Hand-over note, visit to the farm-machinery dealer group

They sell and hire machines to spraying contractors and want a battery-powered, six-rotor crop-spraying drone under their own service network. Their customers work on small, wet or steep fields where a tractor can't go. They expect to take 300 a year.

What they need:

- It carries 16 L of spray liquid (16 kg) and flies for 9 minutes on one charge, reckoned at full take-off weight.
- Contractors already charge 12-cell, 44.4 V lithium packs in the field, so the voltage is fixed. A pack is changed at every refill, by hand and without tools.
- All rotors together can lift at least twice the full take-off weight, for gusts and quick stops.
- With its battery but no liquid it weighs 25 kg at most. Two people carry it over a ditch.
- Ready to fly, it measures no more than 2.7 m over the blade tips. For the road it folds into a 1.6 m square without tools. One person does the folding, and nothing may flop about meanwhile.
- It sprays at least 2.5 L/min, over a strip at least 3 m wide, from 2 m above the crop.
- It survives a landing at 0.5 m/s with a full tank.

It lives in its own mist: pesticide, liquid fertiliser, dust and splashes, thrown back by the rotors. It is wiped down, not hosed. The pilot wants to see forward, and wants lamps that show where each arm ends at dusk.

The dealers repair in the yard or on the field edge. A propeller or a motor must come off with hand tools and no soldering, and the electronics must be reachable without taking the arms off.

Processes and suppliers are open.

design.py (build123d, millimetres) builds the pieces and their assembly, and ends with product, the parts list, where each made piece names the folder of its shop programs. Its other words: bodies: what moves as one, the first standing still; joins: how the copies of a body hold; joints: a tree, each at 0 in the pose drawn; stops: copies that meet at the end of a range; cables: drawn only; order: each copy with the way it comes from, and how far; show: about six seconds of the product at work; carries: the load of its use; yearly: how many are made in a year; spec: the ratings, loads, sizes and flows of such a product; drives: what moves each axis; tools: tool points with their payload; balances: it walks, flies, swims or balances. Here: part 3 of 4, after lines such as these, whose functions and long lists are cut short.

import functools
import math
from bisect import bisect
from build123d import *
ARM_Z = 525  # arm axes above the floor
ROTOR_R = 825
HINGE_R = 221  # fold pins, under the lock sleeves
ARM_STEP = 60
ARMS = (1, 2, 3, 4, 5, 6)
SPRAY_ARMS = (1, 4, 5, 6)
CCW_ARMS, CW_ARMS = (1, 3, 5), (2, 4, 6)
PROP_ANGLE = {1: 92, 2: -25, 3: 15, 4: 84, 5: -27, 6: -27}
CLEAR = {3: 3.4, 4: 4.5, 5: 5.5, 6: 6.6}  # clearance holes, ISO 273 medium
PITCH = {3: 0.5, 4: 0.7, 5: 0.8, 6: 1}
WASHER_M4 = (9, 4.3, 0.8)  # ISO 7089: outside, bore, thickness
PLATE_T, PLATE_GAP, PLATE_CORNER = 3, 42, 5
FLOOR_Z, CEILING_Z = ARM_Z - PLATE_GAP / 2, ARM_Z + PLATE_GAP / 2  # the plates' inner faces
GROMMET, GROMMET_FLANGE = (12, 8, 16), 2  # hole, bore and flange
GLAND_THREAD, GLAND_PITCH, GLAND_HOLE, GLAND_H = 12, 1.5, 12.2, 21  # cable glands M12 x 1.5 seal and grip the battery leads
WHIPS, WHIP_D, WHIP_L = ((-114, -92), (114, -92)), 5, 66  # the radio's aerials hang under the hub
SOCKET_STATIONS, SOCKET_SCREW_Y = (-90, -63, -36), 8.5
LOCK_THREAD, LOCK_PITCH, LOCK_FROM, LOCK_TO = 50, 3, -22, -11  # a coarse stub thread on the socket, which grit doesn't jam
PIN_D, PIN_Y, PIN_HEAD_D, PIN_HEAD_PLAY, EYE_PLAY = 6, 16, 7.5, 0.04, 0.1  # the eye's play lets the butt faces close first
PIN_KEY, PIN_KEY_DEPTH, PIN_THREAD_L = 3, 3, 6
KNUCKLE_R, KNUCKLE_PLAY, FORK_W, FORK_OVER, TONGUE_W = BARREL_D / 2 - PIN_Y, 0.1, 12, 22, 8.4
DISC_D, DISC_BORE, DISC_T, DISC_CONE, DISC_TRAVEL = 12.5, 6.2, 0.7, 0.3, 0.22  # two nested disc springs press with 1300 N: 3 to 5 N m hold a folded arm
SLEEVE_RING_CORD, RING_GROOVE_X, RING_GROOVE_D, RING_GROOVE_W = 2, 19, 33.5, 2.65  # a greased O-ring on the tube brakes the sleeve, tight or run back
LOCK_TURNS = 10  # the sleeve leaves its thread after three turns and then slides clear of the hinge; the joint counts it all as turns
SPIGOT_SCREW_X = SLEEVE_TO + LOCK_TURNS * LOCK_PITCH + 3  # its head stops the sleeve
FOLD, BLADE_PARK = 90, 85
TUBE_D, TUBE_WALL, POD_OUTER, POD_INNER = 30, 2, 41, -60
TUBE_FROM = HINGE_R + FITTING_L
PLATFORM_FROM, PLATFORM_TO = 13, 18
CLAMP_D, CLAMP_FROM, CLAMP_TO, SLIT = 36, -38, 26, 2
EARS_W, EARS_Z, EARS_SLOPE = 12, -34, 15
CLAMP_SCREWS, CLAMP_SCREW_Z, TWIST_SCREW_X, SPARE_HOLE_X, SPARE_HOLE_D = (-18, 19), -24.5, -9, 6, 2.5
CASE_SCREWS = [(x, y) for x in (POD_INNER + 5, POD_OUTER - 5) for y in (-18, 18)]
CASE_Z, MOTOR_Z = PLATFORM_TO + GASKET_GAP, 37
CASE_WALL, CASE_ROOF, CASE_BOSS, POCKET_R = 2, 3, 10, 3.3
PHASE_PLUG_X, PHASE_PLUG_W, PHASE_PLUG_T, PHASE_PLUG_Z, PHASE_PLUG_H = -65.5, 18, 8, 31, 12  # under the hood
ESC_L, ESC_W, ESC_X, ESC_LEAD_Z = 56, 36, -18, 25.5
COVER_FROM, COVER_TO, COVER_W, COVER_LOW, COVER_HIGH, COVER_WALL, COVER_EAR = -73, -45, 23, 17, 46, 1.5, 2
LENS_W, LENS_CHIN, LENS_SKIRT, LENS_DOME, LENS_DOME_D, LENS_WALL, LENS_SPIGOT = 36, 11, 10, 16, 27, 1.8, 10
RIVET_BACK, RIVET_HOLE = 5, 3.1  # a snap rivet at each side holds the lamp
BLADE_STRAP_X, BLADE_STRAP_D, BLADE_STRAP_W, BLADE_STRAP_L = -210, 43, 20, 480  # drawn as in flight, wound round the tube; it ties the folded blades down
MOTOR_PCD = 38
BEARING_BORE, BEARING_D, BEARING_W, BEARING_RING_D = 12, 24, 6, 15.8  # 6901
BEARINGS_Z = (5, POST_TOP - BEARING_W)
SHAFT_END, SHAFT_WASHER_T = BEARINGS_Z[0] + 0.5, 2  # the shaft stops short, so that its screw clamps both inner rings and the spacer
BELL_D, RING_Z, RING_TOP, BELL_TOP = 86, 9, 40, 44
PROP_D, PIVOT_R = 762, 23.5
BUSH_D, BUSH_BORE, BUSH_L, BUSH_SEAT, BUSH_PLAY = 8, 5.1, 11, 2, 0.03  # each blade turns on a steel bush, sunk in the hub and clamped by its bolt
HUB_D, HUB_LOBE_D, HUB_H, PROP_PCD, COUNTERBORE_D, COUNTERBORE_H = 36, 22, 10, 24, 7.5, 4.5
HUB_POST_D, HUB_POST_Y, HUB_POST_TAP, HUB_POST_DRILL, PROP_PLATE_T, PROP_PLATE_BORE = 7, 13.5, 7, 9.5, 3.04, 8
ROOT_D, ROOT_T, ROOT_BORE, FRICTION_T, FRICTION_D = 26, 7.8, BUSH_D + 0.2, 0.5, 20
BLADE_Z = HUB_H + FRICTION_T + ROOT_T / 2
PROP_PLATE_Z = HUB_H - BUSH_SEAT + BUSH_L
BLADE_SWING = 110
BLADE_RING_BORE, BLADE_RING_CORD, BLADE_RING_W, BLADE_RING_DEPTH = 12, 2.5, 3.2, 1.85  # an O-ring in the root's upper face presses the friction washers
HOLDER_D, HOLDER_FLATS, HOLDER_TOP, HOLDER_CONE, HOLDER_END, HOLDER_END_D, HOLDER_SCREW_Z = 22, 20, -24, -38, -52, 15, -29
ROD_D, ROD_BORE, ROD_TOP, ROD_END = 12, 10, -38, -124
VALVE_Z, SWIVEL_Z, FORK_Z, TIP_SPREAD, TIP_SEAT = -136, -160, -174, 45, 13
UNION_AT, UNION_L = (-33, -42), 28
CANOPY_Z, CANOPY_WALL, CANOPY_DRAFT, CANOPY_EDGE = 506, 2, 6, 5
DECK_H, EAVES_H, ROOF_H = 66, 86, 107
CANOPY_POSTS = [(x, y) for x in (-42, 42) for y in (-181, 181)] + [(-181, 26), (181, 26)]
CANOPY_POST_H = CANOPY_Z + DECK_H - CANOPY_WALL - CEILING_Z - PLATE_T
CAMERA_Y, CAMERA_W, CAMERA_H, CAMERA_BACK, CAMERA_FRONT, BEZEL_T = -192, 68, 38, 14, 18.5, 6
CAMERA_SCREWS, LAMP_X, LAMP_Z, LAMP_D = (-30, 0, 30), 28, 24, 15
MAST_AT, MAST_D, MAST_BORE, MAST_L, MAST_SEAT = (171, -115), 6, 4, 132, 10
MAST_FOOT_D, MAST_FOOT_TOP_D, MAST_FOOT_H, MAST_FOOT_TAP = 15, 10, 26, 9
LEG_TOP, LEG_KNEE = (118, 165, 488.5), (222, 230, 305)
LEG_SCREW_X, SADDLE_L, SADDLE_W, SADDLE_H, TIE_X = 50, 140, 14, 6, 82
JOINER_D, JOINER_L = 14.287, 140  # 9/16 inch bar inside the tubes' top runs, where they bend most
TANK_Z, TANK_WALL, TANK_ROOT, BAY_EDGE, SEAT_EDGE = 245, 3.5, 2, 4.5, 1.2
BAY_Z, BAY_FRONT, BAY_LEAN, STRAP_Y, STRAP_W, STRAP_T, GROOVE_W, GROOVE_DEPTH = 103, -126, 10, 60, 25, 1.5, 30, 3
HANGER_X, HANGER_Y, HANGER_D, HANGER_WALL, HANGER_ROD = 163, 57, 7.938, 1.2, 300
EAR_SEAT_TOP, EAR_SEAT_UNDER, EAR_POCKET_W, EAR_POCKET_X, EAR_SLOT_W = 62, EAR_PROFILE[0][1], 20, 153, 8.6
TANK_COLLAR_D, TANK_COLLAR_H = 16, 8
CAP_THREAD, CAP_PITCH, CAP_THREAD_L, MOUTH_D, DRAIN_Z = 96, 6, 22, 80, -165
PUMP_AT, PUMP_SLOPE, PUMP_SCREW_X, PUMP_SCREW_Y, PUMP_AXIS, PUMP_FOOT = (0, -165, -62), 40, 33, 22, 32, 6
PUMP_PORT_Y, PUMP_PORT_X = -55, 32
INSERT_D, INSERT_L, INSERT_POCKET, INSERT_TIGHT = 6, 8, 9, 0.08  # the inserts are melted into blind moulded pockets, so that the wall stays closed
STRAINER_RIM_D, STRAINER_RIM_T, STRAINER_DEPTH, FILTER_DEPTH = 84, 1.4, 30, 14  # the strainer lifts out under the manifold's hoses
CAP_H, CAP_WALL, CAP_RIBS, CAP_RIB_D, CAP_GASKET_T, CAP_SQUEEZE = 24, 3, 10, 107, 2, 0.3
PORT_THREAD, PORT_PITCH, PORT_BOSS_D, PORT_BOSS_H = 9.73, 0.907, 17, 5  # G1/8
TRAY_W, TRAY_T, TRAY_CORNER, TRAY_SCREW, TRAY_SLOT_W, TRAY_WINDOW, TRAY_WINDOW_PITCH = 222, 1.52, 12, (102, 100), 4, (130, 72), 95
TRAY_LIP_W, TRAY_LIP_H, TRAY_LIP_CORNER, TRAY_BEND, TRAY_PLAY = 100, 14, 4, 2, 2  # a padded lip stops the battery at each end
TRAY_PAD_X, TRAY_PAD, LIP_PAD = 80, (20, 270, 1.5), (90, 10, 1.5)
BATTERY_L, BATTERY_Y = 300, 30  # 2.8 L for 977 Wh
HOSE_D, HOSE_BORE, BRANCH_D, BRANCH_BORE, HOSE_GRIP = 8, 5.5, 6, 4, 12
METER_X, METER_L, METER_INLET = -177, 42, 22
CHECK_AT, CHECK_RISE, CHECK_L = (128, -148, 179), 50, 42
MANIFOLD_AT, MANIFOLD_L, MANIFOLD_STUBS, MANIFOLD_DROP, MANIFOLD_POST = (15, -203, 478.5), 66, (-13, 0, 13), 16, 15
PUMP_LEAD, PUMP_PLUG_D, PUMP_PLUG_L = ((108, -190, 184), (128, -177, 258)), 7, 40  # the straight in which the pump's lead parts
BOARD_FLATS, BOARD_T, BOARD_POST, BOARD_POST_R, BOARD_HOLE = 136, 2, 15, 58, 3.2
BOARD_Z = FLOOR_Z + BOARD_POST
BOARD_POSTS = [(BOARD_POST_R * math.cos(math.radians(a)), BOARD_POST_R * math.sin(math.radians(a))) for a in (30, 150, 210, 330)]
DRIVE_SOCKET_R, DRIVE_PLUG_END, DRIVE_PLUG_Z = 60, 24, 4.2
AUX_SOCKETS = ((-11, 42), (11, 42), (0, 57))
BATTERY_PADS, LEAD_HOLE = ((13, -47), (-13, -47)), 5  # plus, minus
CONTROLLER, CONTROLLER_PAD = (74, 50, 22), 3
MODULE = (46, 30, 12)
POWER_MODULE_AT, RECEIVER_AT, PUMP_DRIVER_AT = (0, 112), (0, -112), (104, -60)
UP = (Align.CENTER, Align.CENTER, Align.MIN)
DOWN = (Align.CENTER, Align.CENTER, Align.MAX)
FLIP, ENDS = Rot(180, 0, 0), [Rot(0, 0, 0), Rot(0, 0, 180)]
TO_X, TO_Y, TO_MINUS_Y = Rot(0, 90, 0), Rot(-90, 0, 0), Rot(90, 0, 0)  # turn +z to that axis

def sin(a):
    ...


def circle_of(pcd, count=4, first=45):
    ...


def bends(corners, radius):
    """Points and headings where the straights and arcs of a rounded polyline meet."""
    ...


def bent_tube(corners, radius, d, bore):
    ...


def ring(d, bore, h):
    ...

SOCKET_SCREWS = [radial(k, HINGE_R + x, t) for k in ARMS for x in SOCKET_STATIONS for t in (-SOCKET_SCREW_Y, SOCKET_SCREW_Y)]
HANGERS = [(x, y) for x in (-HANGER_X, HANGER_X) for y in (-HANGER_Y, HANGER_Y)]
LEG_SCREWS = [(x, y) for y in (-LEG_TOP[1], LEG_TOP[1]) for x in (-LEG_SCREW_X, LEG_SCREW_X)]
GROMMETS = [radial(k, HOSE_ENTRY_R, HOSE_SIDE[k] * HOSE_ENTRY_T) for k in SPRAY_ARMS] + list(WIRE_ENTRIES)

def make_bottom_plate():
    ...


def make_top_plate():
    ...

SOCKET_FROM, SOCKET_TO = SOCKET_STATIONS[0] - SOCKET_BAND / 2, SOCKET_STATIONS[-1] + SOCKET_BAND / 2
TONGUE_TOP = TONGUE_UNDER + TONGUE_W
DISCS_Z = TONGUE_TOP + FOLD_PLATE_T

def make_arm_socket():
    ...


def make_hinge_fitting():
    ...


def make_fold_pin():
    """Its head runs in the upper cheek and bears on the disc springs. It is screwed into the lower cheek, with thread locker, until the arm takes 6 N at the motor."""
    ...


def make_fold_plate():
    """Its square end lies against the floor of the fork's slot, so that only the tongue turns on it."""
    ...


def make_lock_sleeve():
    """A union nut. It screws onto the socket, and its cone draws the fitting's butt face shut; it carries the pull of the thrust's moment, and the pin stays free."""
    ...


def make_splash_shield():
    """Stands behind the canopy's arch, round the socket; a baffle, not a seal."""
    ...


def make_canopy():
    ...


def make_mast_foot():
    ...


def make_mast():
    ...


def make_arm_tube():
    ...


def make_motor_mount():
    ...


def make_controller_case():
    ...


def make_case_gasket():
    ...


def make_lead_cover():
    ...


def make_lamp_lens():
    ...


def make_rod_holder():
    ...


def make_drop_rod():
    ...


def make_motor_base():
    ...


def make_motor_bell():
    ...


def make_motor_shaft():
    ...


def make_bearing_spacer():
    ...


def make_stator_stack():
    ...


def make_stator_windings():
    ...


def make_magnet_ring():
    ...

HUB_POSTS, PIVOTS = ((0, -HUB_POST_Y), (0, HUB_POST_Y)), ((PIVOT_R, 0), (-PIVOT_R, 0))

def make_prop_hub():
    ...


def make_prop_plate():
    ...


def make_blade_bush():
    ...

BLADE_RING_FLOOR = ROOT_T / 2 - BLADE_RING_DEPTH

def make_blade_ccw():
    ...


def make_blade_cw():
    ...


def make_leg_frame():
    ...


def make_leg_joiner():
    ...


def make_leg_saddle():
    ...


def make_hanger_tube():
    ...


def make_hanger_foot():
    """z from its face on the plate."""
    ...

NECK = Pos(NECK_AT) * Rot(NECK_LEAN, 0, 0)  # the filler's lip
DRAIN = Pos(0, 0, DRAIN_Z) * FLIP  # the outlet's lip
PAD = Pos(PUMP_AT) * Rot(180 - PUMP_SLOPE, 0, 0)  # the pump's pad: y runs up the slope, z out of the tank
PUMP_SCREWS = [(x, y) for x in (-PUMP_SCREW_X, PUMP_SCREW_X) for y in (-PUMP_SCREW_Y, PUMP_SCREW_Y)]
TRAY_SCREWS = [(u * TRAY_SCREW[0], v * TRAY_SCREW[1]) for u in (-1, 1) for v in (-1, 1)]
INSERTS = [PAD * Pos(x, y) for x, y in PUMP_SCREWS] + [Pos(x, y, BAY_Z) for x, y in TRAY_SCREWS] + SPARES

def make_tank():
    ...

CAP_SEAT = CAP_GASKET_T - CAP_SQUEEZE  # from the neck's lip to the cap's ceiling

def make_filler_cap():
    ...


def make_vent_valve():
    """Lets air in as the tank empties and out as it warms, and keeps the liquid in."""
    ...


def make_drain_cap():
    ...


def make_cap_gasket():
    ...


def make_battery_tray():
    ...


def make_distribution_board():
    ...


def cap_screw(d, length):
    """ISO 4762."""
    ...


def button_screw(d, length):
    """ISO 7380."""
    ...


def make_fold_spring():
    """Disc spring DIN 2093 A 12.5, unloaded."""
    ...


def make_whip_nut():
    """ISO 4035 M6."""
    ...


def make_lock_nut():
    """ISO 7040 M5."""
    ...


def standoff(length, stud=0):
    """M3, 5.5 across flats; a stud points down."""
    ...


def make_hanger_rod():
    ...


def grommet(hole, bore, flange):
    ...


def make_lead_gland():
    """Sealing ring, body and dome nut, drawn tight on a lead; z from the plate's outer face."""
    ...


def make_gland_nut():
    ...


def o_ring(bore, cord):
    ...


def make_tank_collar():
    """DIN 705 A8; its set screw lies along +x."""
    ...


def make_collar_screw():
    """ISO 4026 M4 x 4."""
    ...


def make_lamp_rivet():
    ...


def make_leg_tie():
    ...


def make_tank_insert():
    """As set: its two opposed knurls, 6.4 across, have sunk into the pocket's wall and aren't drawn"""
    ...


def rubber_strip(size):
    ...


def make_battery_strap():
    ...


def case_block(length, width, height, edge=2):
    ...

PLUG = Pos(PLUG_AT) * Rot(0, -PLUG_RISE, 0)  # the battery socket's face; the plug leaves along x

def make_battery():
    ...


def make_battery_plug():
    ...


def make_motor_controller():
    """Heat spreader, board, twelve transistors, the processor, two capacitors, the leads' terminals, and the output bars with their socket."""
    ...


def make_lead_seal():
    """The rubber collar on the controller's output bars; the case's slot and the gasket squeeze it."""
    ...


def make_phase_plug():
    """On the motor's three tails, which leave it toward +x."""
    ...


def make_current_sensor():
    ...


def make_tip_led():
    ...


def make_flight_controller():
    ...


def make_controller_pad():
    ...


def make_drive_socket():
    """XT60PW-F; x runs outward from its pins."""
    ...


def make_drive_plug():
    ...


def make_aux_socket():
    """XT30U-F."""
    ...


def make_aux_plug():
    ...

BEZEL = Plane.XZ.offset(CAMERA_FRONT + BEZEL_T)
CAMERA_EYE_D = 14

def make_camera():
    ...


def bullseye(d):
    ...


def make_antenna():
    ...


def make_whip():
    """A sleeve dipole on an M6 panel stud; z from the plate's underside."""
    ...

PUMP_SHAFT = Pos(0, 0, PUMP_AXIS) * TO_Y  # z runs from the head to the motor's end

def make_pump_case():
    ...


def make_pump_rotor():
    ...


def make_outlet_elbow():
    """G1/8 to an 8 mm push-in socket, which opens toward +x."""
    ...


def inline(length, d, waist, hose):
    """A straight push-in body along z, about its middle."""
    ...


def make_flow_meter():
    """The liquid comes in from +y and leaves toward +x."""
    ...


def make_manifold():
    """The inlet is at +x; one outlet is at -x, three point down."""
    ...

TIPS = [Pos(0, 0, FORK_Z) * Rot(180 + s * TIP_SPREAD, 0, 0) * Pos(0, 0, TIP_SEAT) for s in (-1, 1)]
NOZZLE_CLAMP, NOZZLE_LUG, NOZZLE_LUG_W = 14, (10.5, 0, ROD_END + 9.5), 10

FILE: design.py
def make_nozzle_body():
    """Clamp for the rod, anti-drip valve, swivel nut and fork; z from the arm's axis."""
    with BuildPart() as body:
        with BuildSketch(Plane.XZ):
            Polygon((0, ROD_END + NOZZLE_CLAMP), (7.5, ROD_END + NOZZLE_CLAMP), (7.5, ROD_END - 2), (6.5, ROD_END - 3), (6.5, SWIVEL_Z + 8), (10, SWIVEL_Z + 6), (10, SWIVEL_Z - 6),
                    (7.5, SWIVEL_Z - 8), (7.5, FORK_Z - 3), (0, FORK_Z - 3), align=None)
        revolve(axis=Axis.Z)
        with BuildSketch(Plane.XY.offset(SWIVEL_Z - 5)):
            with PolarLocations(9.8, 8):
                Rectangle(2.4, 2.4)
        extrude(amount=10)
        with BuildSketch(Plane.XZ):
            Polygon((8, VALVE_Z), (8, VALVE_Z + 5), (4, VALVE_Z + 8.5), (-8, VALVE_Z + 8.5), (-9, VALVE_Z + 13), (-19, VALVE_Z + 13), (-21, VALVE_Z + 8), (-28, VALVE_Z + 6), (-29, VALVE_Z), align=None)
        revolve(axis=Axis((0, 0, VALVE_Z), (1, 0, 0)))
        with Locations(NOZZLE_LUG):  # the clamp's lug, its slit and its screw hole
            Box(9, NOZZLE_LUG_W, 9)
            Box(12, 1.2, 10, mode=Mode.SUBTRACT)
            with Locations(TO_Y):
                Cylinder(CLEAR[3] / 2, NOZZLE_LUG_W, align=UP, mode=Mode.SUBTRACT)
                Cylinder(1.5, NOZZLE_LUG_W, align=DOWN, mode=Mode.SUBTRACT)
        with Locations(*TIPS):
            Cylinder(6.8, TIP_SEAT - 2, align=DOWN)
            Cylinder(5.5, 8, align=UP)
            Cylinder(2, 2 * TIP_SEAT, mode=Mode.SUBTRACT)
        with Locations((0, 0, ROD_END)):
            Cylinder(ROD_D / 2, NOZZLE_CLAMP, align=UP, mode=Mode.SUBTRACT)
            Cylinder(BRANCH_D / 2, 8, align=DOWN, mode=Mode.SUBTRACT)
            Cylinder(2.2, ROD_END - FORK_Z + 1, align=DOWN, mode=Mode.SUBTRACT)
    return body.part


def make_nozzle_tip():
    with BuildPart() as tip:
        with BuildSketch(Plane.XZ):
            Polygon((5.5, 0), (10, 0), (10.5, 1), (10.5, 9), (8.5, 11), (8.5, 16), (4.5, 17), (4, 20), (0.6, 20), (0.6, 17), (2, 15), (2, 8), (5.5, 8), align=None)
        revolve(axis=Axis.Z)
        with Locations((0, -11, 5), (0, 11, 5)):  # finger wings
            Box(3, 4, 8)
        with Locations((0, 0, 20)):  # the slit spreads the fan across the fork, so that the two fans lie side by side
            Box(12, 1, 4, mode=Mode.SUBTRACT)
    return tip.part


def strainer(depth):
    """A mesh basket that hangs by its rim on a neck's lip."""
    with BuildPart() as basket:
        with BuildSketch(Plane.XZ):
            r = MOUTH_D / 2 - 0.3
            Polygon((0, -depth), (r - 8, -depth), (r, -6), (r, 0), (STRAINER_RIM_D / 2, 0), (STRAINER_RIM_D / 2, STRAINER_RIM_T), (r - 1.5, STRAINER_RIM_T), (r - 1.5, -6),
                    (r - 9, 1 - depth), (0, 1 - depth), align=None)
        revolve(axis=Axis.Z)
        with Locations((0, 0, -depth)):
            with GridLocations(11, 11, 4, 4):
                Cylinder(4, 4, mode=Mode.SUBTRACT)
        with Locations(*[Rot(0, 0, a) * Pos(0, 0, -3.5) * TO_X for a in range(0, 180, 30)]):
            Cylinder(2.2, MOUTH_D, mode=Mode.SUBTRACT)
    return basket.part


# ======== Places

TANK = Pos(0, 0, TANK_Z)
PUMP = TANK * PAD
TRAY = TANK * Pos(0, 0, BAY_Z)
BATTERY = TRAY * Pos(0, BATTERY_Y, TRAY_T + TRAY_PAD[2])
CAPS = [TANK * lip * Pos(0, 0, CAP_SEAT) for lip in (NECK, DRAIN)]
ELBOW = CAPS[1] * Pos(0, 0, CAP_WALL + PORT_BOSS_H) * Rot(0, 0, 180)
PORT = (PUMP * Pos(0, PUMP_PORT_Y, PUMP_AXIS)).position
METER = Pos(METER_X, PORT.Y, PORT.Z)
CHECK = Pos(CHECK_AT) * Rot(0, 90 - CHECK_RISE, 0)
MANIFOLD = Pos(MANIFOLD_AT)
CAMERA = Pos(0, CAMERA_Y, FLOOR_Z)
BOARD_TOP = BOARD_Z + BOARD_T
HINGE, POD = Pos(HINGE_R, 0, 0), Pos(ROTOR_R, 0, 0)
MOTOR = POD * Pos(0, 0, MOTOR_Z)
UNION = Pos(UNION_AT[0], 0, UNION_AT[1]) * Rot(0, 135, 0)


def spot(place, *at):
    return (place * Pos(*at)).position


def make_suction_hose():
    start = spot(ELBOW, 20.5 - HOSE_GRIP, 0, 12)
    return bent_tube([start, (-50, 0, start.Z), (METER_X, -50, PORT.Z), spot(METER, 0, METER_INLET - HOSE_GRIP, 0)], 40, HOSE_D, HOSE_BORE)


METER_HOSE_FROM = METER_X + METER_L - HOSE_GRIP


def make_meter_hose():
    return ring(HOSE_D, HOSE_BORE, HOSE_GRIP - PUMP_PORT_X - METER_HOSE_FROM)


def make_delivery_hose():
    corner = spot(CHECK, 0, 0, (PORT.Z - CHECK_AT[2]) / sin(CHECK_RISE))
    return bent_tube([(PUMP_PORT_X - HOSE_GRIP, PORT.Y, PORT.Z), (corner.X - 8, PORT.Y, PORT.Z), spot(CHECK, 0, 0, -45), spot(CHECK, 0, 0, HOSE_GRIP - CHECK_L / 2)], 50, HOSE_D, HOSE_BORE)


def make_riser_hose():
    end = spot(MANIFOLD, MANIFOLD_L / 2 - HOSE_GRIP, 0, 0)
    return bent_tube([spot(CHECK, 0, 0, CHECK_L / 2 - HOSE_GRIP), spot(CHECK, 0, 0, 36), (138, -160, 380), (86, end.Y, end.Z), end], 40, HOSE_D, HOSE_BORE)


def make_nozzle_hose():
    return bent_tube([spot(UNION, 0, 0, UNION_L / 2 - HOSE_GRIP), (0, 0, UNION_AT[0] + UNION_AT[1]), (0, 0, ROD_END - 8)], 20, BRANCH_D, BRANCH_BORE)


def arm_place(k):
    return Pos(0, 0, ARM_Z) * Rot(0, 0, ARM_STEP * (k - 1))


def rotor_place(k):
    return arm_place(k) * MOTOR * Rot(0, 0, PROP_ANGLE[k] - ARM_STEP * (k - 1))


def on_arms(*places, arms=ARMS):
    return [arm_place(k) * place for k in arms for place in places]


def on_rotors(*places, arms=ARMS):
    return [rotor_place(k) * place for k in arms for place in places]


def at_level(z, points, turn=Rot(0, 0, 0)):
    return [Pos(x, y, z) * turn for x, y in points]


PROP = Pos(0, 0, BELL_TOP)
ROOTS = [PROP * Rot(0, 0, a) * Pos(PIVOT_R, 0, BLADE_Z) for a in (0, 180)]
UNDER_Z, OVER_Z = FLOOR_Z - PLATE_T, CEILING_Z + PLATE_T
COLLARS = [Pos(x, y, TANK_Z + EAR_SEAT_TOP) * ENDS[x < 0] for x, y in HANGERS]
PUMP_PLUG = Plane(origin=(Vector(PUMP_LEAD[0]) + PUMP_LEAD[1]) / 2, z_dir=Vector(PUMP_LEAD[1]) - PUMP_LEAD[0]).location
MAST_Z = FLOOR_Z + MAST_FOOT_H - MAST_SEAT
ANTENNA = Pos(*MAST_AT, MAST_Z + MAST_L - 2)


def copies(part, places):
    return [place * part for place in places]


if __name__ == "__main__":
    assembly = Compound(children=[
        Pos(0, 0, UNDER_Z) * make_bottom_plate(),  # Bottom plate-1
        Pos(0, 0, CEILING_Z) * make_top_plate(),  # Top plate-1
        Pos(0, 0, CANOPY_Z) * make_canopy(),  # Canopy-1
        *copies(make_arm_socket(), on_arms(HINGE)),  # Arm socket
        *copies(make_splash_shield(), on_arms(HINGE * Plane.YZ.offset(SOCKET_TO).location)),  # Splash shield
        *copies(button_screw(4, 10), at_level(UNDER_Z, SOCKET_SCREWS, FLIP)),  # Lower socket screw
        *copies(cap_screw(4, 10), at_level(OVER_Z, SOCKET_SCREWS)),  # Upper socket screw
        *copies(standoff(CANOPY_POST_H), at_level(OVER_Z, CANOPY_POSTS)),  # Canopy post
        *copies(button_screw(3, 8), at_level(CEILING_Z, CANOPY_POSTS, FLIP)),  # Post screw
        *copies(button_screw(3, 8), at_level(CANOPY_Z + DECK_H, CANOPY_POSTS)),  # Canopy screw
        *copies(grommet(*GROMMET), at_level(FLOOR_Z, GROMMETS)),  # Grommet
        *copies(make_lead_gland(), at_level(UNDER_Z, BATTERY_PADS, FLIP)),  # Lead gland
        *copies(make_gland_nut(), at_level(FLOOR_Z, BATTERY_PADS)),  # Gland nut

        Pos(0, 0, BOARD_Z) * make_distribution_board(),  # Distribution board-1
        Pos(*BATTERY_PADS[0], BOARD_Z) * FLIP * make_current_sensor(),  # Current sensor-1
        *copies(standoff(BOARD_POST), at_level(FLOOR_Z, BOARD_POSTS)),  # Board post
        *copies(button_screw(3, 8), at_level(UNDER_Z, BOARD_POSTS, FLIP) + at_level(BOARD_TOP, BOARD_POSTS)),  # Board screw
        *copies(make_drive_socket(), on_arms(Pos(DRIVE_SOCKET_R, 0, BOARD_TOP - ARM_Z))),  # Drive socket
        *copies(make_drive_plug(), on_arms(Pos(DRIVE_SOCKET_R, 0, BOARD_TOP - ARM_Z))),  # Drive plug
        *copies(make_aux_socket(), at_level(BOARD_TOP, AUX_SOCKETS)),  # Auxiliary socket
        *copies(make_aux_plug(), at_level(BOARD_TOP + 10, AUX_SOCKETS)),  # Auxiliary plug
        Pos(0, 0, BOARD_TOP) * make_controller_pad(),  # Controller pad-1
        Pos(0, 0, BOARD_TOP + CONTROLLER_PAD) * make_flight_controller(),  # Flight controller-1
        Pos(*POWER_MODULE_AT, OVER_Z) * case_block(*MODULE),  # Power module-1
        Pos(*RECEIVER_AT, OVER_Z) * case_block(*MODULE),  # Radio receiver-1
        Pos(*PUMP_DRIVER_AT, FLOOR_Z) * Rot(0, 0, -30) * case_block(*MODULE),  # Pump driver-1
        CAMERA * make_camera(),  # Camera-1
        CAMERA * BEZEL.location * Pos(0, LAMP_Z - 4, -3) * bullseye(CAMERA_EYE_D),  # Camera lens-1
        *copies(bullseye(LAMP_D), [CAMERA * BEZEL.location * Pos(x, LAMP_Z, -3) for x in (-LAMP_X, LAMP_X)]),  # Headlamp
        Pos(CAMERA_SCREWS[0], CAMERA_Y, UNDER_Z) * FLIP * button_screw(3, 8),  # Camera screw-1
        Pos(*MAST_AT, FLOOR_Z) * make_mast_foot(),  # Mast foot-1

        Pos(*MAST_AT, UNDER_Z) * FLIP * button_screw(4, 10),  # Mast screw-1
        Pos(*MAST_AT, MAST_Z) * make_mast(),  # Mast-1
        ANTENNA * make_antenna(),  # Antenna-1
        *copies(make_whip(), at_level(UNDER_Z, WHIPS)),  # Radio aerial
        *copies(make_whip_nut(), at_level(FLOOR_Z, WHIPS)),  # Aerial nut

        *copies(make_leg_frame(), ENDS),  # Leg frame
        *copies(make_leg_joiner(), [end * Pos(0, -LEG_TOP[1], LEG_TOP[2]) for end in ENDS]),  # Leg joiner
        *copies(make_leg_saddle(), [end * Pos(0, -LEG_TOP[1], UNDER_Z) * FLIP for end in ENDS]),  # Leg saddle
        *copies(cap_screw(5, 20), at_level(FLOOR_Z + 1, LEG_SCREWS)),  # Leg screw
        *copies(ring(10, 5.3, 1), at_level(FLOOR_Z, LEG_SCREWS)),  # Plate washer
        *copies(make_lock_nut(), at_level(FLOOR_Z + 1, HANGERS)),  # Plate nut
        *copies(make_leg_tie(), at_level(LEG_TOP[2], [(s * TIE_X, -LEG_TOP[1]) for s in (-1, 1)])),  # Leg tie

        TANK * make_tank(),  # Tank-1
        *copies(make_hanger_rod(), at_level(FLOOR_Z + 12, HANGERS)),  # Hanger rod
        *copies(make_hanger_tube(), at_level(TANK_Z + EAR_SEAT_UNDER, HANGERS)),  # Hanger tube
        *copies(make_hanger_foot(), at_level(UNDER_Z, HANGERS, FLIP)),  # Hanger foot
        *copies(make_tank_collar(), COLLARS),  # Tank collar
        *copies(make_collar_screw(), [place * Pos(HANGER_D / 2 + 4, 0, TANK_COLLAR_H / 2) * TO_X for place in COLLARS]),  # Collar screw
        *copies(ring(15, 5.3, 1), at_level(TANK_Z + EAR_SEAT_UNDER - 1, HANGERS) + at_level(FLOOR_Z, HANGERS)),  # Tank washer
        *copies(make_lock_nut(), at_level(TANK_Z + EAR_SEAT_UNDER - 1, HANGERS, FLIP)),  # Tank nut
        *copies(make_tank_insert(), [TANK * place for place in INSERTS]),  # Tank insert
        TANK * NECK * strainer(STRAINER_DEPTH),  # Strainer-1
        CAPS[1] * Pos(0, 0, -STRAINER_RIM_T) * strainer(FILTER_DEPTH),  # Outlet filter-1
        CAPS[0] * make_filler_cap(),  # Filler cap-1
        CAPS[0] * make_vent_valve(),  # Vent valve-1
        CAPS[1] * make_drain_cap(),  # Drain cap-1
        *copies(make_cap_gasket(), [cap * Pos(0, 0, -CAP_GASKET_T) for cap in CAPS]),  # Cap gasket
        TRAY * make_battery_tray(),  # Battery tray-1
        *copies(ring(*WASHER_M4), [TRAY * Pos(x, y, TRAY_T) for x, y in TRAY_SCREWS]),  # Tray washer
        *copies(button_screw(4, 10), [TRAY * Pos(x, y, TRAY_T + WASHER_M4[2]) for x, y in TRAY_SCREWS]),  # Tray screw
        *copies(rubber_strip(TRAY_PAD), [TRAY * Pos(x, BATTERY_Y, TRAY_T) for x in (-TRAY_PAD_X, TRAY_PAD_X)]),  # Tray pad
        *copies(rubber_strip(LIP_PAD), [TRAY * Pos(0, BATTERY_Y) * end * Pos(0, BATTERY_L / 2 + TRAY_PLAY, TRAY_LIP_H - LIP_PAD[1] / 2) * TO_MINUS_Y for end in ENDS]),  # Lip pad
        BATTERY * make_battery(),  # Battery-1
        BATTERY * PLUG * make_battery_plug(),  # Battery plug-1
        *copies(make_battery_strap(), [BATTERY * Pos(0, y - BATTERY_Y, 0) for y in (-STRAP_Y, STRAP_Y)]),  # Battery strap

        PUMP * make_pump_case(),  # Pump case-1
        PUMP * PUMP_SHAFT * make_pump_rotor(),  # Pump rotor-1
        *copies(ring(*WASHER_M4), [PUMP * Pos(x, y, PUMP_FOOT) for x, y in PUMP_SCREWS]),  # Pump washer
        *copies(button_screw(4, 12), [PUMP * Pos(x, y, PUMP_FOOT + WASHER_M4[2]) for x, y in PUMP_SCREWS]),  # Pump screw
        PUMP_PLUG * Pos(0, 0, -PUMP_PLUG_L / 2) * ring(PUMP_PLUG_D, 3.5, PUMP_PLUG_L),  # Pump plug-1
        ELBOW * make_outlet_elbow(),  # Outlet elbow-1
        Location() * make_suction_hose(),  # Suction hose-1
        METER * make_flow_meter(),  # Flow meter-1
        Pos(METER_HOSE_FROM, PORT.Y, PORT.Z) * TO_X * make_meter_hose(),  # Meter hose-1
        Location() * make_delivery_hose(),  # Delivery hose-1
        CHECK * inline(CHECK_L, 17, 11, HOSE_D),  # Check valve-1
        Location() * make_riser_hose(),  # Riser hose-1
        MANIFOLD * make_manifold(),  # Manifold-1
        *copies(standoff(MANIFOLD_POST, 6), at_level(UNDER_Z, [(x, CAMERA_Y) for x in CAMERA_SCREWS[1:]], FLIP)),  # Manifold post
        *copies(button_screw(3, 8), at_level(UNDER_Z - MANIFOLD_POST - 3, [(x, CAMERA_Y) for x in CAMERA_SCREWS[1:]], FLIP)),  # Manifold screw

        *copies(make_fold_pin(), on_arms(HINGE * Pos(0, PIN_Y, 0))),  # Fold pin
        *copies(make_fold_plate(), on_arms(*[HINGE * Pos(0, PIN_Y, z) for z in (-FORK_W / 2, TONGUE_TOP)])),  # Fold plate
        *copies(make_fold_spring(), on_arms(*[HINGE * Pos(0, PIN_Y, z) for z in (DISCS_Z, DISCS_Z + DISC_T)])),  # Fold spring
        *copies(make_hinge_fitting(), on_arms(HINGE)),  # Hinge fitting
        *copies(make_lock_sleeve(), on_arms(HINGE)),  # Lock sleeve
        *copies(o_ring(TUBE_D, SLEEVE_RING_CORD), on_arms(HINGE * Pos(RING_GROOVE_X, 0, 0) * TO_X)),  # Sleeve ring
        *copies(make_arm_tube(), on_arms(Pos(TUBE_FROM, 0, 0))),  # Arm tube
        *copies(button_screw(3, 5), on_arms(HINGE * Pos(SPIGOT_SCREW_X, 0, -TUBE_D / 2) * FLIP)),  # Spigot screw
        *copies(make_motor_mount(), on_arms(POD)),  # Motor mount
        *copies(cap_screw(4, 12), on_arms(*[POD * Pos(x, EARS_W / 2, CLAMP_SCREW_Z) * TO_Y for x in CLAMP_SCREWS])),  # Clamp screw
        *copies(button_screw(3, 5), on_arms(POD * Pos(TWIST_SCREW_X, CLAMP_D / 2 - 0.1, 0) * TO_Y)),  # Twist screw
        *copies(make_case_gasket(), on_arms(POD * Pos(0, 0, PLATFORM_TO))),  # Case gasket
        *copies(make_motor_controller(), on_arms(POD * Pos(ESC_X, 0, PLATFORM_TO))),  # Motor controller
        *copies(make_controller_case(), on_arms(POD * Pos(0, 0, CASE_Z))),  # Controller case
        *copies(make_lead_seal(), on_arms(POD * Pos(POD_INNER, 0, CASE_Z))),  # Lead seal
        *copies(make_phase_plug(), on_arms(POD * Pos(PHASE_PLUG_X, 0, PHASE_PLUG_Z))),  # Phase plug
        *copies(cap_screw(3, 12), on_arms(*[POD * p for p in at_level(PLATFORM_FROM, CASE_SCREWS, FLIP)])),  # Case screw
        *copies(make_lead_cover(), on_arms(MOTOR)),  # Lead cover
        *copies(button_screw(3, 8), on_arms(*[MOTOR * p for p in at_level(COVER_EAR, CASE_SCREWS[:2])])),  # Cover screw
        *copies(make_lamp_lens(), on_arms(POD * Plane.YZ.offset(POD_OUTER).location)),  # Lamp lens
        *copies(make_tip_led(), on_arms(POD * Plane.YZ.offset(POD_OUTER - LENS_SPIGOT).location)),  # Tip lamp
        *copies(make_lamp_rivet(), on_arms(*[POD * Pos(POD_OUTER - RIVET_BACK, 0, 0) * side * Pos(0, 0, TUBE_D / 2) for side in (TO_Y, TO_MINUS_Y)])),  # Lamp rivet
        *copies(ring(BLADE_STRAP_D, TUBE_D, BLADE_STRAP_W), on_arms(POD * Pos(BLADE_STRAP_X, 0, 0) * TO_X)),  # Blade strap

        *copies(make_motor_base(), on_arms(MOTOR)),  # Motor base
        *copies(button_screw(4, 10), on_arms(*[MOTOR * p for p in at_level(-CASE_ROOF, circle_of(MOTOR_PCD), FLIP)])),  # Motor screw
        *copies(make_stator_stack(), on_arms(MOTOR)),  # Stator
        *copies(make_stator_windings(), on_arms(MOTOR)),  # Stator windings
        *copies(ring(BEARING_D, BEARING_RING_D + 0.2, BEARING_W), on_arms(*[MOTOR * Pos(0, 0, z) for z in BEARINGS_Z])),  # Bearing outer ring
        *copies(ring(BEARING_RING_D, BEARING_BORE, BEARING_W), on_rotors(*[Pos(0, 0, z) for z in BEARINGS_Z])),  # Bearing inner ring
        *copies(make_bearing_spacer(), on_rotors(Pos(0, 0, BEARINGS_Z[0] + BEARING_W))),  # Bearing spacer
        *copies(make_motor_shaft(), on_rotors(Location())),  # Motor shaft
        *copies(make_motor_bell(), on_rotors(Location())),  # Motor bell
        *copies(make_magnet_ring(), on_rotors(Location())),  # Magnet ring
        *copies(ring(15, 5.3, SHAFT_WASHER_T), on_rotors(Pos(0, 0, BEARINGS_Z[0] - SHAFT_WASHER_T))),  # Shaft washer
        *copies(button_screw(5, 10), on_rotors(Pos(0, 0, BEARINGS_Z[0] - SHAFT_WASHER_T) * FLIP)),  # Shaft screw

        *copies(make_prop_hub(), on_rotors(PROP)),  # Propeller hub
        *copies(cap_screw(4, 12), on_rotors(*[PROP * p for p in at_level(HUB_H - COUNTERBORE_H, circle_of(PROP_PCD))])),  # Hub screw
        *copies(ring(FRICTION_D, ROOT_BORE, FRICTION_T), on_rotors(*[root * Pos(0, 0, z) for root in ROOTS for z in (HUB_H - BLADE_Z, PROP_PLATE_Z - FRICTION_T - BLADE_Z)])),  # Friction washer
        *copies(make_blade_bush(), on_rotors(*[PROP * p for p in at_level(HUB_H - BUSH_SEAT, PIVOTS)])),  # Blade bush
        *copies(o_ring(BLADE_RING_BORE, BLADE_RING_CORD), on_rotors(*[root * Pos(0, 0, BLADE_RING_FLOOR + BLADE_RING_CORD / 2) for root in ROOTS])),  # Blade ring
        *copies(make_blade_ccw(), on_rotors(*ROOTS, arms=CCW_ARMS)),  # Blade CCW
        *copies(make_blade_cw(), on_rotors(*ROOTS, arms=CW_ARMS)),  # Blade CW
        *copies(make_prop_plate(), on_rotors(PROP * Pos(0, 0, PROP_PLATE_Z))),  # Propeller plate
        *copies(cap_screw(5, 20), on_rotors(*[PROP * p for p in at_level(PROP_PLATE_Z + PROP_PLATE_T, PIVOTS)])),  # Blade bolt
        *copies(button_screw(3, 8), on_rotors(*[PROP * p for p in at_level(PROP_PLATE_Z + PROP_PLATE_T, HUB_POSTS)])),  # Propeller plate screw

        *copies(make_rod_holder(), on_arms(POD, arms=SPRAY_ARMS)),  # Rod holder
        *copies(button_screw(4, 20), on_arms(POD * Pos(0, HOLDER_FLATS / 2, HOLDER_SCREW_Z) * TO_Y, arms=SPRAY_ARMS)),  # Holder screw
        *copies(make_drop_rod(), on_arms(POD * Pos(0, 0, ROD_END), arms=SPRAY_ARMS)),  # Drop rod
        *copies(make_nozzle_body(), on_arms(POD, arms=SPRAY_ARMS)),  # Nozzle body
        *copies(button_screw(3, 10), on_arms(POD * Pos(NOZZLE_LUG) * TO_Y * Pos(0, 0, NOZZLE_LUG_W / 2), arms=SPRAY_ARMS)),  # Nozzle screw
        *copies(make_nozzle_tip(), on_arms(*[POD * tip for tip in TIPS], arms=SPRAY_ARMS)),  # Nozzle tip
        *copies(make_nozzle_hose(), on_arms(POD, arms=SPRAY_ARMS)),  # Nozzle hose
        *copies(inline(UNION_L, 11, 9, BRANCH_D), on_arms(POD * UNION, arms=SPRAY_ARMS)),  # Hose union
        *copies(ring(BRANCH_D + 1.4, BRANCH_D, 20), on_arms(POD * UNION * Pos(0, 0, -44.5), arms=SPRAY_ARMS)),  # Chafe sleeve
    ])

# ======== The product

def made(name, material, finish, **more):
    return {name: {"folder": name.lower().replace(" ", "_"), "material": material, "finish": finish, **more}}


def bought(name, what, material=None, finish=None, grams=None, **more):
    return {name: {"bought": what, **{k: v for k, v in (("material", material), ("finish", finish), ("grams", grams)) if v}, **more}}


def locked(size):
    return f"{size} A2 with locking patch"


def thread(d, start, end, male=False, pitch=None):
    return {"male": male, "d": d, "pitch": pitch or PITCH[d], "from": list(start), "to": list(end)}


def tapped(d, points, z0, z1):
    return [thread(d, (x, y, z0), (x, y, z1)) for x, y in points]


# Plates and tubes are sized for carbon-epoxy of 70 GPa and 600 MPa (0/90 twill plate, roll-wrapped tube): at full thrust an arm bears 70 MPa and bends 7 mm.
CARBON = "carbon fibre epoxy"
FILLED_NYLON = "PA6-GF30"
ALLOY, STRONG_ALLOY, ANODISED, WEAVE = "aluminium 6061-T6", "aluminium 7075-T6", "black anodised", "#26262a plastic"
TURNING_STEEL, PIN_STEEL, SHEET_STEEL, SHEET_ALLOY = "stainless steel 303", "stainless steel 420", "stainless steel 304", "aluminium 5052-H32"
BLACK, LIME, CLEAR_HOSE = "black plastic", "#c3e03a plastic", "#e9e9ee plastic"
MOTOR_SET = "frameless outrunner motor set 7820, 100 KV, 48 V, 80 A, 36 slots, 40 poles"
PUMP_UNIT = "diaphragm pump with motor, 48 V 60 W, 5 L/min, 8 bar"
CAMERA_UNIT = "flight camera 12 to 60 V, 6 W, with two lamps"
CONTROLLER_UNIT = "field-oriented speed controller 12S 80 A with 12 V lamp output, potted, with a sealed three-pole socket"
NOZZLE_UNIT = "twin spray nozzle with anti-drip valve and fan tips 110-01"
HOSE = {"material": "TPU", "finish": CLEAR_HOSE, "flexible": True}
SOCKET_HOLES = [(x, y) for x in SOCKET_STATIONS for y in (-SOCKET_SCREW_Y, SOCKET_SCREW_Y)]

PIECES = {
    **made("Bottom plate", CARBON, WEAVE),
    **made("Top plate", CARBON, WEAVE),
    **made("Canopy", "ASA", "#e2640c plastic"),
    **made("Arm socket", STRONG_ALLOY, ANODISED, threads=tapped(PIN_D, [(0, PIN_Y)], -FORK_W / 2, -FORK_OVER / 2)),
    **made("Splash shield", "rubber EPDM", "black rubber"),
    **made("Hinge fitting", STRONG_ALLOY, ANODISED),
    **made("Fold pin", PIN_STEEL, "stainless steel", threads=[thread(PIN_D, (0, 0, PIN_THREAD_L - FORK_OVER / 2), (0, 0, -FORK_OVER / 2), True)]),
    **made("Fold plate", SHEET_STEEL, "stainless steel"),
    **made("Lock sleeve", STRONG_ALLOY, ANODISED),
    **made("Arm tube", CARBON, "#303034 plastic"),
    **made("Motor mount", ALLOY, ANODISED),
    **made("Case gasket", "rubber EPDM", "black rubber"),
    **made("Controller case", ALLOY, ANODISED),
    **made("Lead cover", FILLED_NYLON, "#55555b plastic"),
    **made("Lamp lens", "PC", "clear"),
    **made("Motor base", ALLOY, ANODISED),
    **made("Motor bell", ALLOY, ANODISED),
    **made("Motor shaft", TURNING_STEEL, "stainless steel"),
    **made("Bearing spacer", STRONG_ALLOY, "aluminium"),
    **made("Propeller hub", STRONG_ALLOY, ANODISED),
    **made("Propeller plate", ALLOY, ANODISED),
    **made("Blade bush", TURNING_STEEL, "stainless steel"),
    **made("Blade CCW", FILLED_NYLON, "#38383b plastic"),
    **made("Blade CW", FILLED_NYLON, "#38383b plastic"),
    **made("Rod holder", ALLOY, ANODISED),
    **made("Drop rod", CARBON, WEAVE),
    **made("Mast foot", ALLOY, ANODISED),
    **made("Mast", CARBON, WEAVE),
    **made("Leg frame", ALLOY, "aluminium"),
    **made("Leg joiner", ALLOY, "aluminium", threads=tapped(5, [(-LEG_SCREW_X, 0), (LEG_SCREW_X, 0)], JOINER_D / 2, -JOINER_D / 2)),
    **made("Leg saddle", "acetal (POM)", BLACK),
    **made("Hanger tube", STRONG_ALLOY, "aluminium"),
    **made("Hanger foot", ALLOY, ANODISED),
    **made("Tank", "HDPE", "#dcdbe4 plastic"),
    **made("Filler cap", "PP", LIME),
    **made("Drain cap", "PP", LIME),
    **made("Cap gasket", "rubber EPDM", "black rubber"),
    **made("Battery tray", SHEET_ALLOY, "aluminium"),
    **made("Distribution board", "FR4", BLACK),

    **bought("Lower socket screw", locked("ISO7380 M4x10")),
    **bought("Upper socket screw", locked("ISO4762 M4x10"), finish="stainless steel"),
    **bought("Post screw", locked("ISO7380 M3x8")),
    **bought("Canopy screw", locked("ISO7380 M3x8"), finish="stainless steel"),
    **bought("Board screw", locked("ISO7380 M3x8")),
    **bought("Camera screw", locked("ISO7380 M3x8")),
    **bought("Mast screw", locked("ISO7380 M4x10")),
    **bought("Leg screw", locked("ISO4762 M5x20"), finish="stainless steel"),
    **bought("Plate washer", "ISO7089 M5 A2"),
    **bought("Plate nut", "ISO7040 M5 stainless"),
    **bought("Aerial nut", "ISO4035 M6 stainless"),  # set with thread locker
    **bought("Collar screw", locked("ISO4026 M4x4")),
    **bought("Tank nut", "ISO7040 M5 stainless"),
    **bought("Hanger rod", f"ROD M5x{HANGER_ROD} A2", finish="blackened steel"),
    **bought("Tray screw", locked("ISO7380 M4x10")),
    **bought("Tray washer", "ISO7089 M4 A2", "stainless steel", "blackened steel"),
    **bought("Pump screw", locked("ISO7380 M4x12"), finish="stainless steel"),
    **bought("Pump washer", "ISO7089 M4 A2", "stainless steel", "blackened steel"),
    **bought("Manifold screw", locked("ISO7380 M3x8")),
    **bought("Spigot screw", locked("ISO7380 M3x5"), finish="blackened steel"),
    **bought("Clamp screw", locked("ISO4762 M4x12"), finish="blackened steel"),
    **bought("Twist screw", locked("ISO7380 M3x5"), finish="stainless steel"),
    **bought("Case screw", locked("ISO4762 M3x12"), finish="blackened steel"),
    **bought("Cover screw", locked("ISO7380 M3x8"), finish="blackened steel"),
    **bought("Motor screw", locked("ISO7380 M4x10")),
    **bought("Shaft screw", locked("ISO7380 M5x10")),
    **bought("Hub screw", locked("ISO4762 M4x12"), finish="blackened steel"),
    **bought("Blade bolt", "ISO4762 M5x20 12.9 with locking patch", finish="blackened steel"),
    **bought("Propeller plate screw", locked("ISO7380 M3x8"), finish="blackened steel"),
    **bought("Holder screw", locked("ISO7380 M4x20"), finish="blackened steel"),
    **bought("Nozzle screw", locked("ISO7380 M3x10"), finish="blackened steel"),
    **bought("Bearing outer ring", "BEARING 6901"),  # ordered as 2RS C3, sealed at both sides
    **bought("Bearing inner ring", "BEARING 6901"),
    **bought("Fold spring", "disc spring DIN 2093 A, 12.5 x 6.2 x 0.7, 660 N, stainless", "stainless spring steel 301", "stainless steel", 0.5, flexible=True),
    **bought("Sleeve ring", f"O-ring {TUBE_D} x {SLEEVE_RING_CORD}, NBR 70, with silicone grease", "rubber NBR", "black rubber", 0.4),
    **bought("Blade ring", f"O-ring {BLADE_RING_BORE} x {BLADE_RING_CORD}, EPDM 70", "rubber EPDM", "black rubber", 0.25),
    **bought("Tank collar", "shaft collar DIN 705 A8, 16 x 8, stainless A2", "stainless steel", "stainless steel", 9, threads=[thread(4, (4, 0, TANK_COLLAR_H / 2), (TANK_COLLAR_D / 2, 0, TANK_COLLAR_H / 2))]),
    **bought("Lamp rivet", "nylon snap rivet with a split shank, for a 3.1 mm hole, grip 3.5 to 4.5", "PA6", "white plastic", 0.1),
    **bought("Chafe sleeve", "adhesive-lined heat-shrink sleeve 9/3, 20 long", "polyolefin", CLEAR_HOSE, 0.3, flexible=True),
    **bought("Tank washer", "large or penny washer ISO7093 M5, 15 x 1, stainless A2", "stainless steel", "stainless steel", 1.2),
    **bought("Shaft washer", "heavy washer DIN 7349 M5, 15 x 2, stainless A2", "stainless steel", "stainless steel", 2.4),
    **bought("Friction washer", "nylon washer 8.2 x 20 x 0.5", "PA6", BLACK, 0.2),
    **bought("Canopy post", f"hexagon standoff M3 x {CANOPY_POST_H:g}, female-female, 5.5 across flats, brass", "brass", "brass", 3.5, threads=tapped(3, [(0, 0)], 0, CANOPY_POST_H)),
    **bought("Board post", f"hexagon standoff M3 x {BOARD_POST}, female-female, 5.5 across flats, brass", "brass", "brass", 2.6, threads=tapped(3, [(0, 0)], 0, BOARD_POST)),
    **bought("Manifold post", f"male-female hexagon standoff M3 x {MANIFOLD_POST} + 6, 5.5 across flats, brass", "brass", "nickel", 3.2,
             threads=[thread(3, (0, 0, 0), (0, 0, -6), True), *tapped(3, [(0, 0)], MANIFOLD_POST, 6)]),
    **bought("Tank insert", "knurled heat-set insert M4 x 8 for a 6 mm hole, black stainless A4", "stainless steel 316", "blackened steel", 1.1,
             threads=tapped(4, [(0, 0)], 0, -INSERT_L)),
    **bought("Grommet", "rubber grommet for a 12 mm hole, 12 x 8, 3 mm panel", "rubber", "black rubber", 1, flexible=True),
    **bought("Lead gland", "nylon dome gland M12 x 1.5, IP68, tightened on a 6.4 mm lead", "PA6", BLACK, 3.9, threads=[thread(GLAND_THREAD, (0, 0, 0), (0, 0, -7), True, GLAND_PITCH)]),
    **bought("Gland nut", "nylon locknut M12 x 1.5 for a cable gland, 18 across flats", "PA6", BLACK, 1, threads=[thread(GLAND_THREAD, (0, 0, 0), (0, 0, 5), False, GLAND_PITCH)]),
    **bought("Tray pad", "self-adhesive rubber strip 20 x 1.5, 270 long", "rubber EPDM", "black rubber", 10),
    **bought("Lip pad", "self-adhesive rubber strip 10 x 1.5, 90 long", "rubber EPDM", "black rubber", 1.6),
    **bought("Leg tie", "cable tie 3.6 x 140, nylon, 180 N", "PA6", BLACK, 0.6, flexible=True),
    **bought("Battery strap", "hook-and-loop webbing strap 25 x 600", "fabric", "black fabric", 15, flexible=True),
    **bought("Blade strap", f"back-to-back hook-and-loop strap {BLADE_STRAP_W} x {BLADE_STRAP_L}, 1.5 thick", "fabric", "black fabric", 10, flexible=True),

    **bought("Stator", MOTOR_SET, "laminated silicon steel", "steel", 215),
    **bought("Stator windings", MOTOR_SET, "copper, varnished", "copper", 130),
    **bought("Magnet ring", MOTOR_SET, "steel ring with neodymium magnets", "#3c3c44 paint", 155),
    **bought("Phase plug", "sealed right-angle plug, three 3.5 mm poles, keyed, 80 A", "PA6", BLACK, 4),
    **bought("Motor controller", CONTROLLER_UNIT, "FR4 on aluminium", "green", 65),
    **bought("Lead seal", CONTROLLER_UNIT, "silicone", "black rubber", 0.3),
    **bought("Tip lamp", "LED module 12 V 1 W", "aluminium board", "white", 3),
    **bought("Battery", "lithium polymer battery 12S 44.4 V 22 Ah with protection, thermistor and QS9 socket", "cells in a plastic wrap", "#1a1a1c plastic", 6000),
    **bought("Battery plug", "anti-spark plug QS9, 160 A, 400 A for seconds", "PA6", BLACK, 32),
    **bought("Current sensor", "Hall ring current sensor 400 A, 5 V, for an 8 mm lead, potted", "PBT case", BLACK, 10),
    **bought("Drive socket", "board socket XT60PW-F, 60 A", "PA6", "yellow plastic", 4),
    **bought("Drive plug", "cable plug XT60-M, 60 A", "PA6", "yellow plastic", 4),
    **bought("Auxiliary socket", "board socket XT30U-F, 15 A", "PA6", "yellow plastic", 1),
    **bought("Auxiliary plug", "cable plug XT30U-M, 15 A", "PA6", "yellow plastic", 1),
    **bought("Flight controller", "flight controller 5 V 3 W with inertial unit and barometer", "aluminium case", "aluminium", 90),
    **bought("Controller pad", "self-adhesive damping foam pad 66 x 42 x 3", "foam", "black foam", 2),
    **bought("Power module", "power module 12S to 5 V 3 A, fused", "ABS case", BLACK, 35),
    **bought("Radio receiver", "radio receiver 2.4 GHz, 5 V", "ABS case", BLACK, 15),
    **bought("Pump driver", "pump speed controller 12S 5 A, fused", "ABS case", BLACK, 25),
    **bought("Antenna", "satellite receiver and compass puck, 5 V", "ABS case", "#2a2326 plastic", 40),
    **bought("Radio aerial", "sleeve dipole 2.4 GHz on an M6 panel stud, with its lead", "TPU on a brass stud", BLACK, 6, threads=[thread(6, (0, 0, 0), (0, 0, PLATE_T + 5), True)]),
    **bought("Pump plug", "waterproof in-line connector, 2 poles, 60 V 5 A", "PA6", BLACK, 4),
    **bought("Camera", CAMERA_UNIT, "ABS case with brass inserts", BLACK, 70, threads=tapped(3, [(x, 0) for x in CAMERA_SCREWS], 0, 7)),
    **bought("Camera lens", CAMERA_UNIT, "glass", "#101018 plastic", 2),
    **bought("Headlamp", CAMERA_UNIT, "PC", "white plastic", 2),

    **bought("Pump case", PUMP_UNIT, "steel can, PP head, rubber feet", BLACK, 330),
    **bought("Pump rotor", PUMP_UNIT, "steel and copper", "copper", 150),
    **bought("Vent valve", "duckbill-umbrella vent and pressure relief valve, 12 mm, opens at 0.02 bar", "rubber FKM", LIME, 0.3),
    **bought("Strainer", "filler strainer basket 80 x 30, 30 mesh", "PP", "white plastic", 10),
    **bought("Outlet filter", "filter basket 80 x 14, 50 mesh", "PP", "white plastic", 7),
    **bought("Outlet elbow", "push-in elbow G1/8 with captive O-ring, 8 mm tube, 10 bar", "acetal", "#1c2744 plastic", 9, threads=[thread(PORT_THREAD, (0, 0, 0), (0, 0, -6), True, PORT_PITCH)]),
    **bought("Flow meter", "turbine flow meter 0.3 to 6 L/min, 5 V, 8 mm push-in", "acetal", "white plastic", 25),
    **bought("Check valve", "push-in check valve, 8 mm tube, 10 bar", "acetal", BLACK, 12),
    **bought("Manifold", "push-in manifold, 8 mm to four 6 mm tubes, 10 bar", "acetal", BLACK, 24),
    **bought("Hose union", "push-in union, 6 mm tube, 10 bar", "acetal", BLACK, 4),
    **bought("Suction hose", "polyurethane hose 8 x 5.5", grams=9, tube=HOSE_D, **HOSE),
    **bought("Meter hose", "polyurethane hose 8 x 5.5", grams=4, tube=HOSE_D, **HOSE),
    **bought("Delivery hose", "polyurethane hose 8 x 5.5", grams=4, tube=HOSE_D, **HOSE),
    **bought("Riser hose", "polyurethane hose 8 x 5.5", grams=12, tube=HOSE_D, **HOSE),
    **bought("Nozzle hose", "polyurethane hose 6 x 4", grams=2, tube=BRANCH_D, **HOSE),
    **bought("Nozzle body", NOZZLE_UNIT, "PP with a brass nut", "#26262c plastic", 32, threads=[thread(3, spot(Pos(NOZZLE_LUG), 0, -0.6, 0), spot(Pos(NOZZLE_LUG), 0, -NOZZLE_LUG_W / 2, 0))]),
    **bought("Nozzle tip", NOZZLE_UNIT, "acetal", "#e8561a plastic", 6),
}


def named(piece, *numbers):
    return [f"{piece}-{n}" for n in numbers]


def every(piece, count):
    return named(piece, *range(1, count + 1))


def of_arm(piece, k, each=1, arms=ARMS):
    """The copies of a piece that belong to arm k."""
    return every(piece, (arms.index(k) + 1) * each)[-each:] if k in arms else []


def blades(k):
    return of_arm("Blade CCW", k, 2, CCW_ARMS) + of_arm("Blade CW", k, 2, CW_ARMS)


def way(place, *direction):
    return [round(v, 6) for v in spot(place, *direction) - place.position]


ARM_PIECES = {"Hinge fitting": 1, "Arm tube": 1, "Spigot screw": 1, "Motor mount": 1, "Clamp screw": 2, "Twist screw": 1, "Case gasket": 1, "Motor controller": 1,
              "Controller case": 1, "Case screw": 4, "Lead cover": 1, "Cover screw": 2, "Lamp lens": 1, "Tip lamp": 1, "Motor base": 1, "Motor screw": 4, "Stator": 1,
              "Stator windings": 1, "Bearing outer ring": 2, "Lead seal": 1, "Phase plug": 1, "Lamp rivet": 2, "Blade strap": 1}
SPRAY_PIECES = {"Rod holder": 1, "Holder screw": 1, "Drop rod": 1, "Nozzle body": 1, "Nozzle screw": 1, "Nozzle tip": 2, "Nozzle hose": 1, "Hose union": 1, "Chafe sleeve": 1}
ROTOR_PIECES = {"Motor bell": 1, "Bearing inner ring": 2, "Motor shaft": 1, "Magnet ring": 1, "Shaft washer": 1, "Shaft screw": 1, "Propeller hub": 1, "Hub screw": 4,
                "Friction washer": 4, "Propeller plate": 1, "Blade bush": 2, "Blade bolt": 2, "Propeller plate screw": 2, "Bearing spacer": 1}

BODIES = {"frame": ["Bottom plate-1"], "pump rotor": ["Pump rotor-1"], "filler cap": ["Filler cap-1", "Cap gasket-1", "Vent valve-1"]}
JOINTS = [{"name": "pump", "type": "hinge", "on": "frame", "moves": "pump rotor", "at": (PUMP * PUMP_SHAFT).position, "axis": way(PUMP * PUMP_SHAFT, 0, 0, 1)},
          {"name": "filler", "type": "screw", "on": "frame", "moves": "filler cap", "at": CAPS[0].position, "axis": way(CAPS[0], 0, 0, 1), "pitch": CAP_PITCH, "range": [0, 1260], "comes_out": True}]
DRIVES = [{"joint": "pump", "by": ["Pump case-1", "Pump rotor-1"], "rated": 0.18, "peak": 0.5, "speed": 18000}]

JOINS = [["Controller pad-1", "Distribution board-1", "glue"], ["Flight controller-1", "Controller pad-1", "glue"], ["Power module-1", "Top plate-1", "glue"],
         ["Radio receiver-1", "Top plate-1", "glue"], ["Pump driver-1", "Bottom plate-1", "glue"], ["Mast-1", "Mast foot-1", "glue"], ["Antenna-1", "Mast-1", "glue"],
         ["Battery plug-1", "Battery-1", "press"], ["Strainer-1", "Tank-1", "rests"], ["Outlet filter-1", "Drain cap-1", "rests"], ["Vent valve-1", "Filler cap-1", "snap"],
         *[[copy, "Distribution board-1", "solder"] for copy in every("Drive socket", 6) + every("Auxiliary socket", 3)],
         *[[f"Auxiliary plug-{n}", f"Auxiliary socket-{n}", "press"] for n in (1, 2, 3)],
         *[[copy, "Bottom plate-1", "snap"] for copy in every("Grommet", 6)], ["Current sensor-1", "Distribution board-1", "glue"],
         *[[copy, "Tank-1", "press"] for copy in every("Tank insert", len(INSERTS))],
         ["Cap gasket-1", "Filler cap-1", "snap"], ["Cap gasket-2", "Drain cap-1", "snap"],
         *[[f"Hanger foot-{n}", f"Hanger tube-{n}", "glue"] for n in range(1, len(HANGERS) + 1)],
         *[[copy, "Battery tray-1", "glue"] for copy in every("Tray pad", 2) + every("Lip pad", 2)],
         ["Leg tie-1", "Leg frame-2", "tie"], ["Leg tie-2", "Leg frame-1", "tie"],
         *[[copy, "Battery-1", "tie"] for copy in every("Battery strap", 2)],
         *[[f"{hose}-1", f"{end}-1", "press"] for hose, *ends in (("Suction hose", "Outlet elbow", "Flow meter"), ("Meter hose", "Flow meter", "Pump case"),
                                                               ("Delivery hose", "Pump case", "Check valve"), ("Riser hose", "Check valve", "Manifold")) for end in ends]]
STOPS = [{"joint": f"fold {k}", "at": end, "between": [f"Hinge fitting-{k}", f"Arm socket-{k}"]} for k in ARMS for end in (0, FOLD)]
# For folding, the sleeves are run back and the blades laid along their arms; each arm then swings in behind the next.
# The sleeve holds an arm that is out; at every other angle the friction plates on its pin hold it.
PARKED = {joint: value for k in ARMS for joint, value in ((f"lock {k}", 360 * LOCK_TURNS), (f"rotor {k}", (270 - PROP_ANGLE[k] + ARM_STEP * (k - 1)) % 360 - 180),
                                                          (f"blade {k}a", BLADE_PARK), (f"blade {k}b", -BLADE_PARK))}
for k in ARMS:
    arm, rotor = arm_place(k), rotor_place(k)
    BODIES[f"arm {k}"] = [c for p, n in ARM_PIECES.items() for c in of_arm(p, k, n)] + [c for p, n in SPRAY_PIECES.items() for c in of_arm(p, k, n, SPRAY_ARMS)]
    BODIES[f"sleeve {k}"] = [f"Lock sleeve-{k}", f"Sleeve ring-{k}"]
    BODIES[f"rotor {k}"] = [c for p, n in ROTOR_PIECES.items() for c in of_arm(p, k, n)]
    JOINTS += [{"name": f"fold {k}", "type": "hinge", "on": "frame", "moves": f"arm {k}", "at": spot(arm, HINGE_R, PIN_Y, 0), "axis": [0, 0, 1], "range": [0, FOLD],
                "after": {**PARKED, f"fold {k % len(ARMS) + 1}": FOLD / 2}, "holds_by": [of_arm("Fold plate", k, 2)[1], f"Hinge fitting-{k}"]},
               {"name": f"lock {k}", "type": "screw", "on": f"arm {k}", "moves": f"sleeve {k}", "at": spot(arm, HINGE_R, 0, 0), "axis": way(arm, 1, 0, 0), "pitch": LOCK_PITCH,
                "range": [0, 360 * LOCK_TURNS], "comes_out": True},
               {"name": f"rotor {k}", "type": "hinge", "on": f"arm {k}", "moves": f"rotor {k}", "at": rotor.position, "axis": [0, 0, 1]}]
    DRIVES += [{"joint": f"rotor {k}", "by": [f"Stator-{k}", f"Magnet ring-{k}"], "rated": 3, "peak": 6, "speed": 23400}]
    for side, root, blade, spring, washer in zip("ab", ROOTS, blades(k), of_arm("Blade ring", k, 2), of_arm("Friction washer", k, 4)[1::2]):
        BODIES[f"blade {k}{side}"] = [blade, spring]
        JOINTS += [{"name": f"blade {k}{side}", "type": "hinge", "on": f"rotor {k}", "moves": f"blade {k}{side}", "at": (rotor * root).position, "axis": [0, 0, 1],
                    "range": [-BLADE_SWING, BLADE_SWING], "holds_by": [washer, spring]}]
    JOINS += [[f"{a}-{k}", f"{b}-{k}", how] for a, b, how in (
        ("Splash shield", "Arm socket", "glue"), ("Drive plug", "Drive socket", "press"), ("Arm tube", "Hinge fitting", "glue"), ("Motor mount", "Arm tube", "clamp"),
        ("Motor controller", "Motor mount", "glue"), ("Phase plug", "Motor controller", "press"), ("Tip lamp", "Lamp lens", "glue"), ("Stator", "Motor base", "glue"),
        ("Magnet ring", "Motor bell", "glue"), ("Motor shaft", "Motor bell", "press"), ("Blade strap", "Arm tube", "tie"))]
    JOINS += [[ring_, f"Motor base-{k}", "press"] for ring_ in of_arm("Bearing outer ring", k, 2)] + [[rivet, f"{wall}-{k}", "snap"] for rivet in of_arm("Lamp rivet", k, 2) for wall in ("Arm tube", "Lamp lens")]
JOINS += [[f"{a}-{n}", f"{b}-{n}", how] for n in range(1, len(SPRAY_ARMS) + 1) for a, b, how in (
    ("Drop rod", "Rod holder", "glue"), ("Nozzle body", "Drop rod", "clamp"), ("Nozzle hose", "Nozzle body", "press"), ("Hose union", "Nozzle hose", "press"))]


def cable(d, finish, corners, body="frame", beyond=None, radius=None):
    """A cable along a rounded polyline; past the fold it belongs to the arm named in beyond."""
    spots = bends(corners, radius or 3.2 * d)
    return {"d": d, "finish": finish, "through": [[beyond if beyond and math.hypot(p.X, p.Y) > HINGE_R else body, [round(v, 2) for v in p], [round(v, 4) for v in w]] for p, w in spots]}
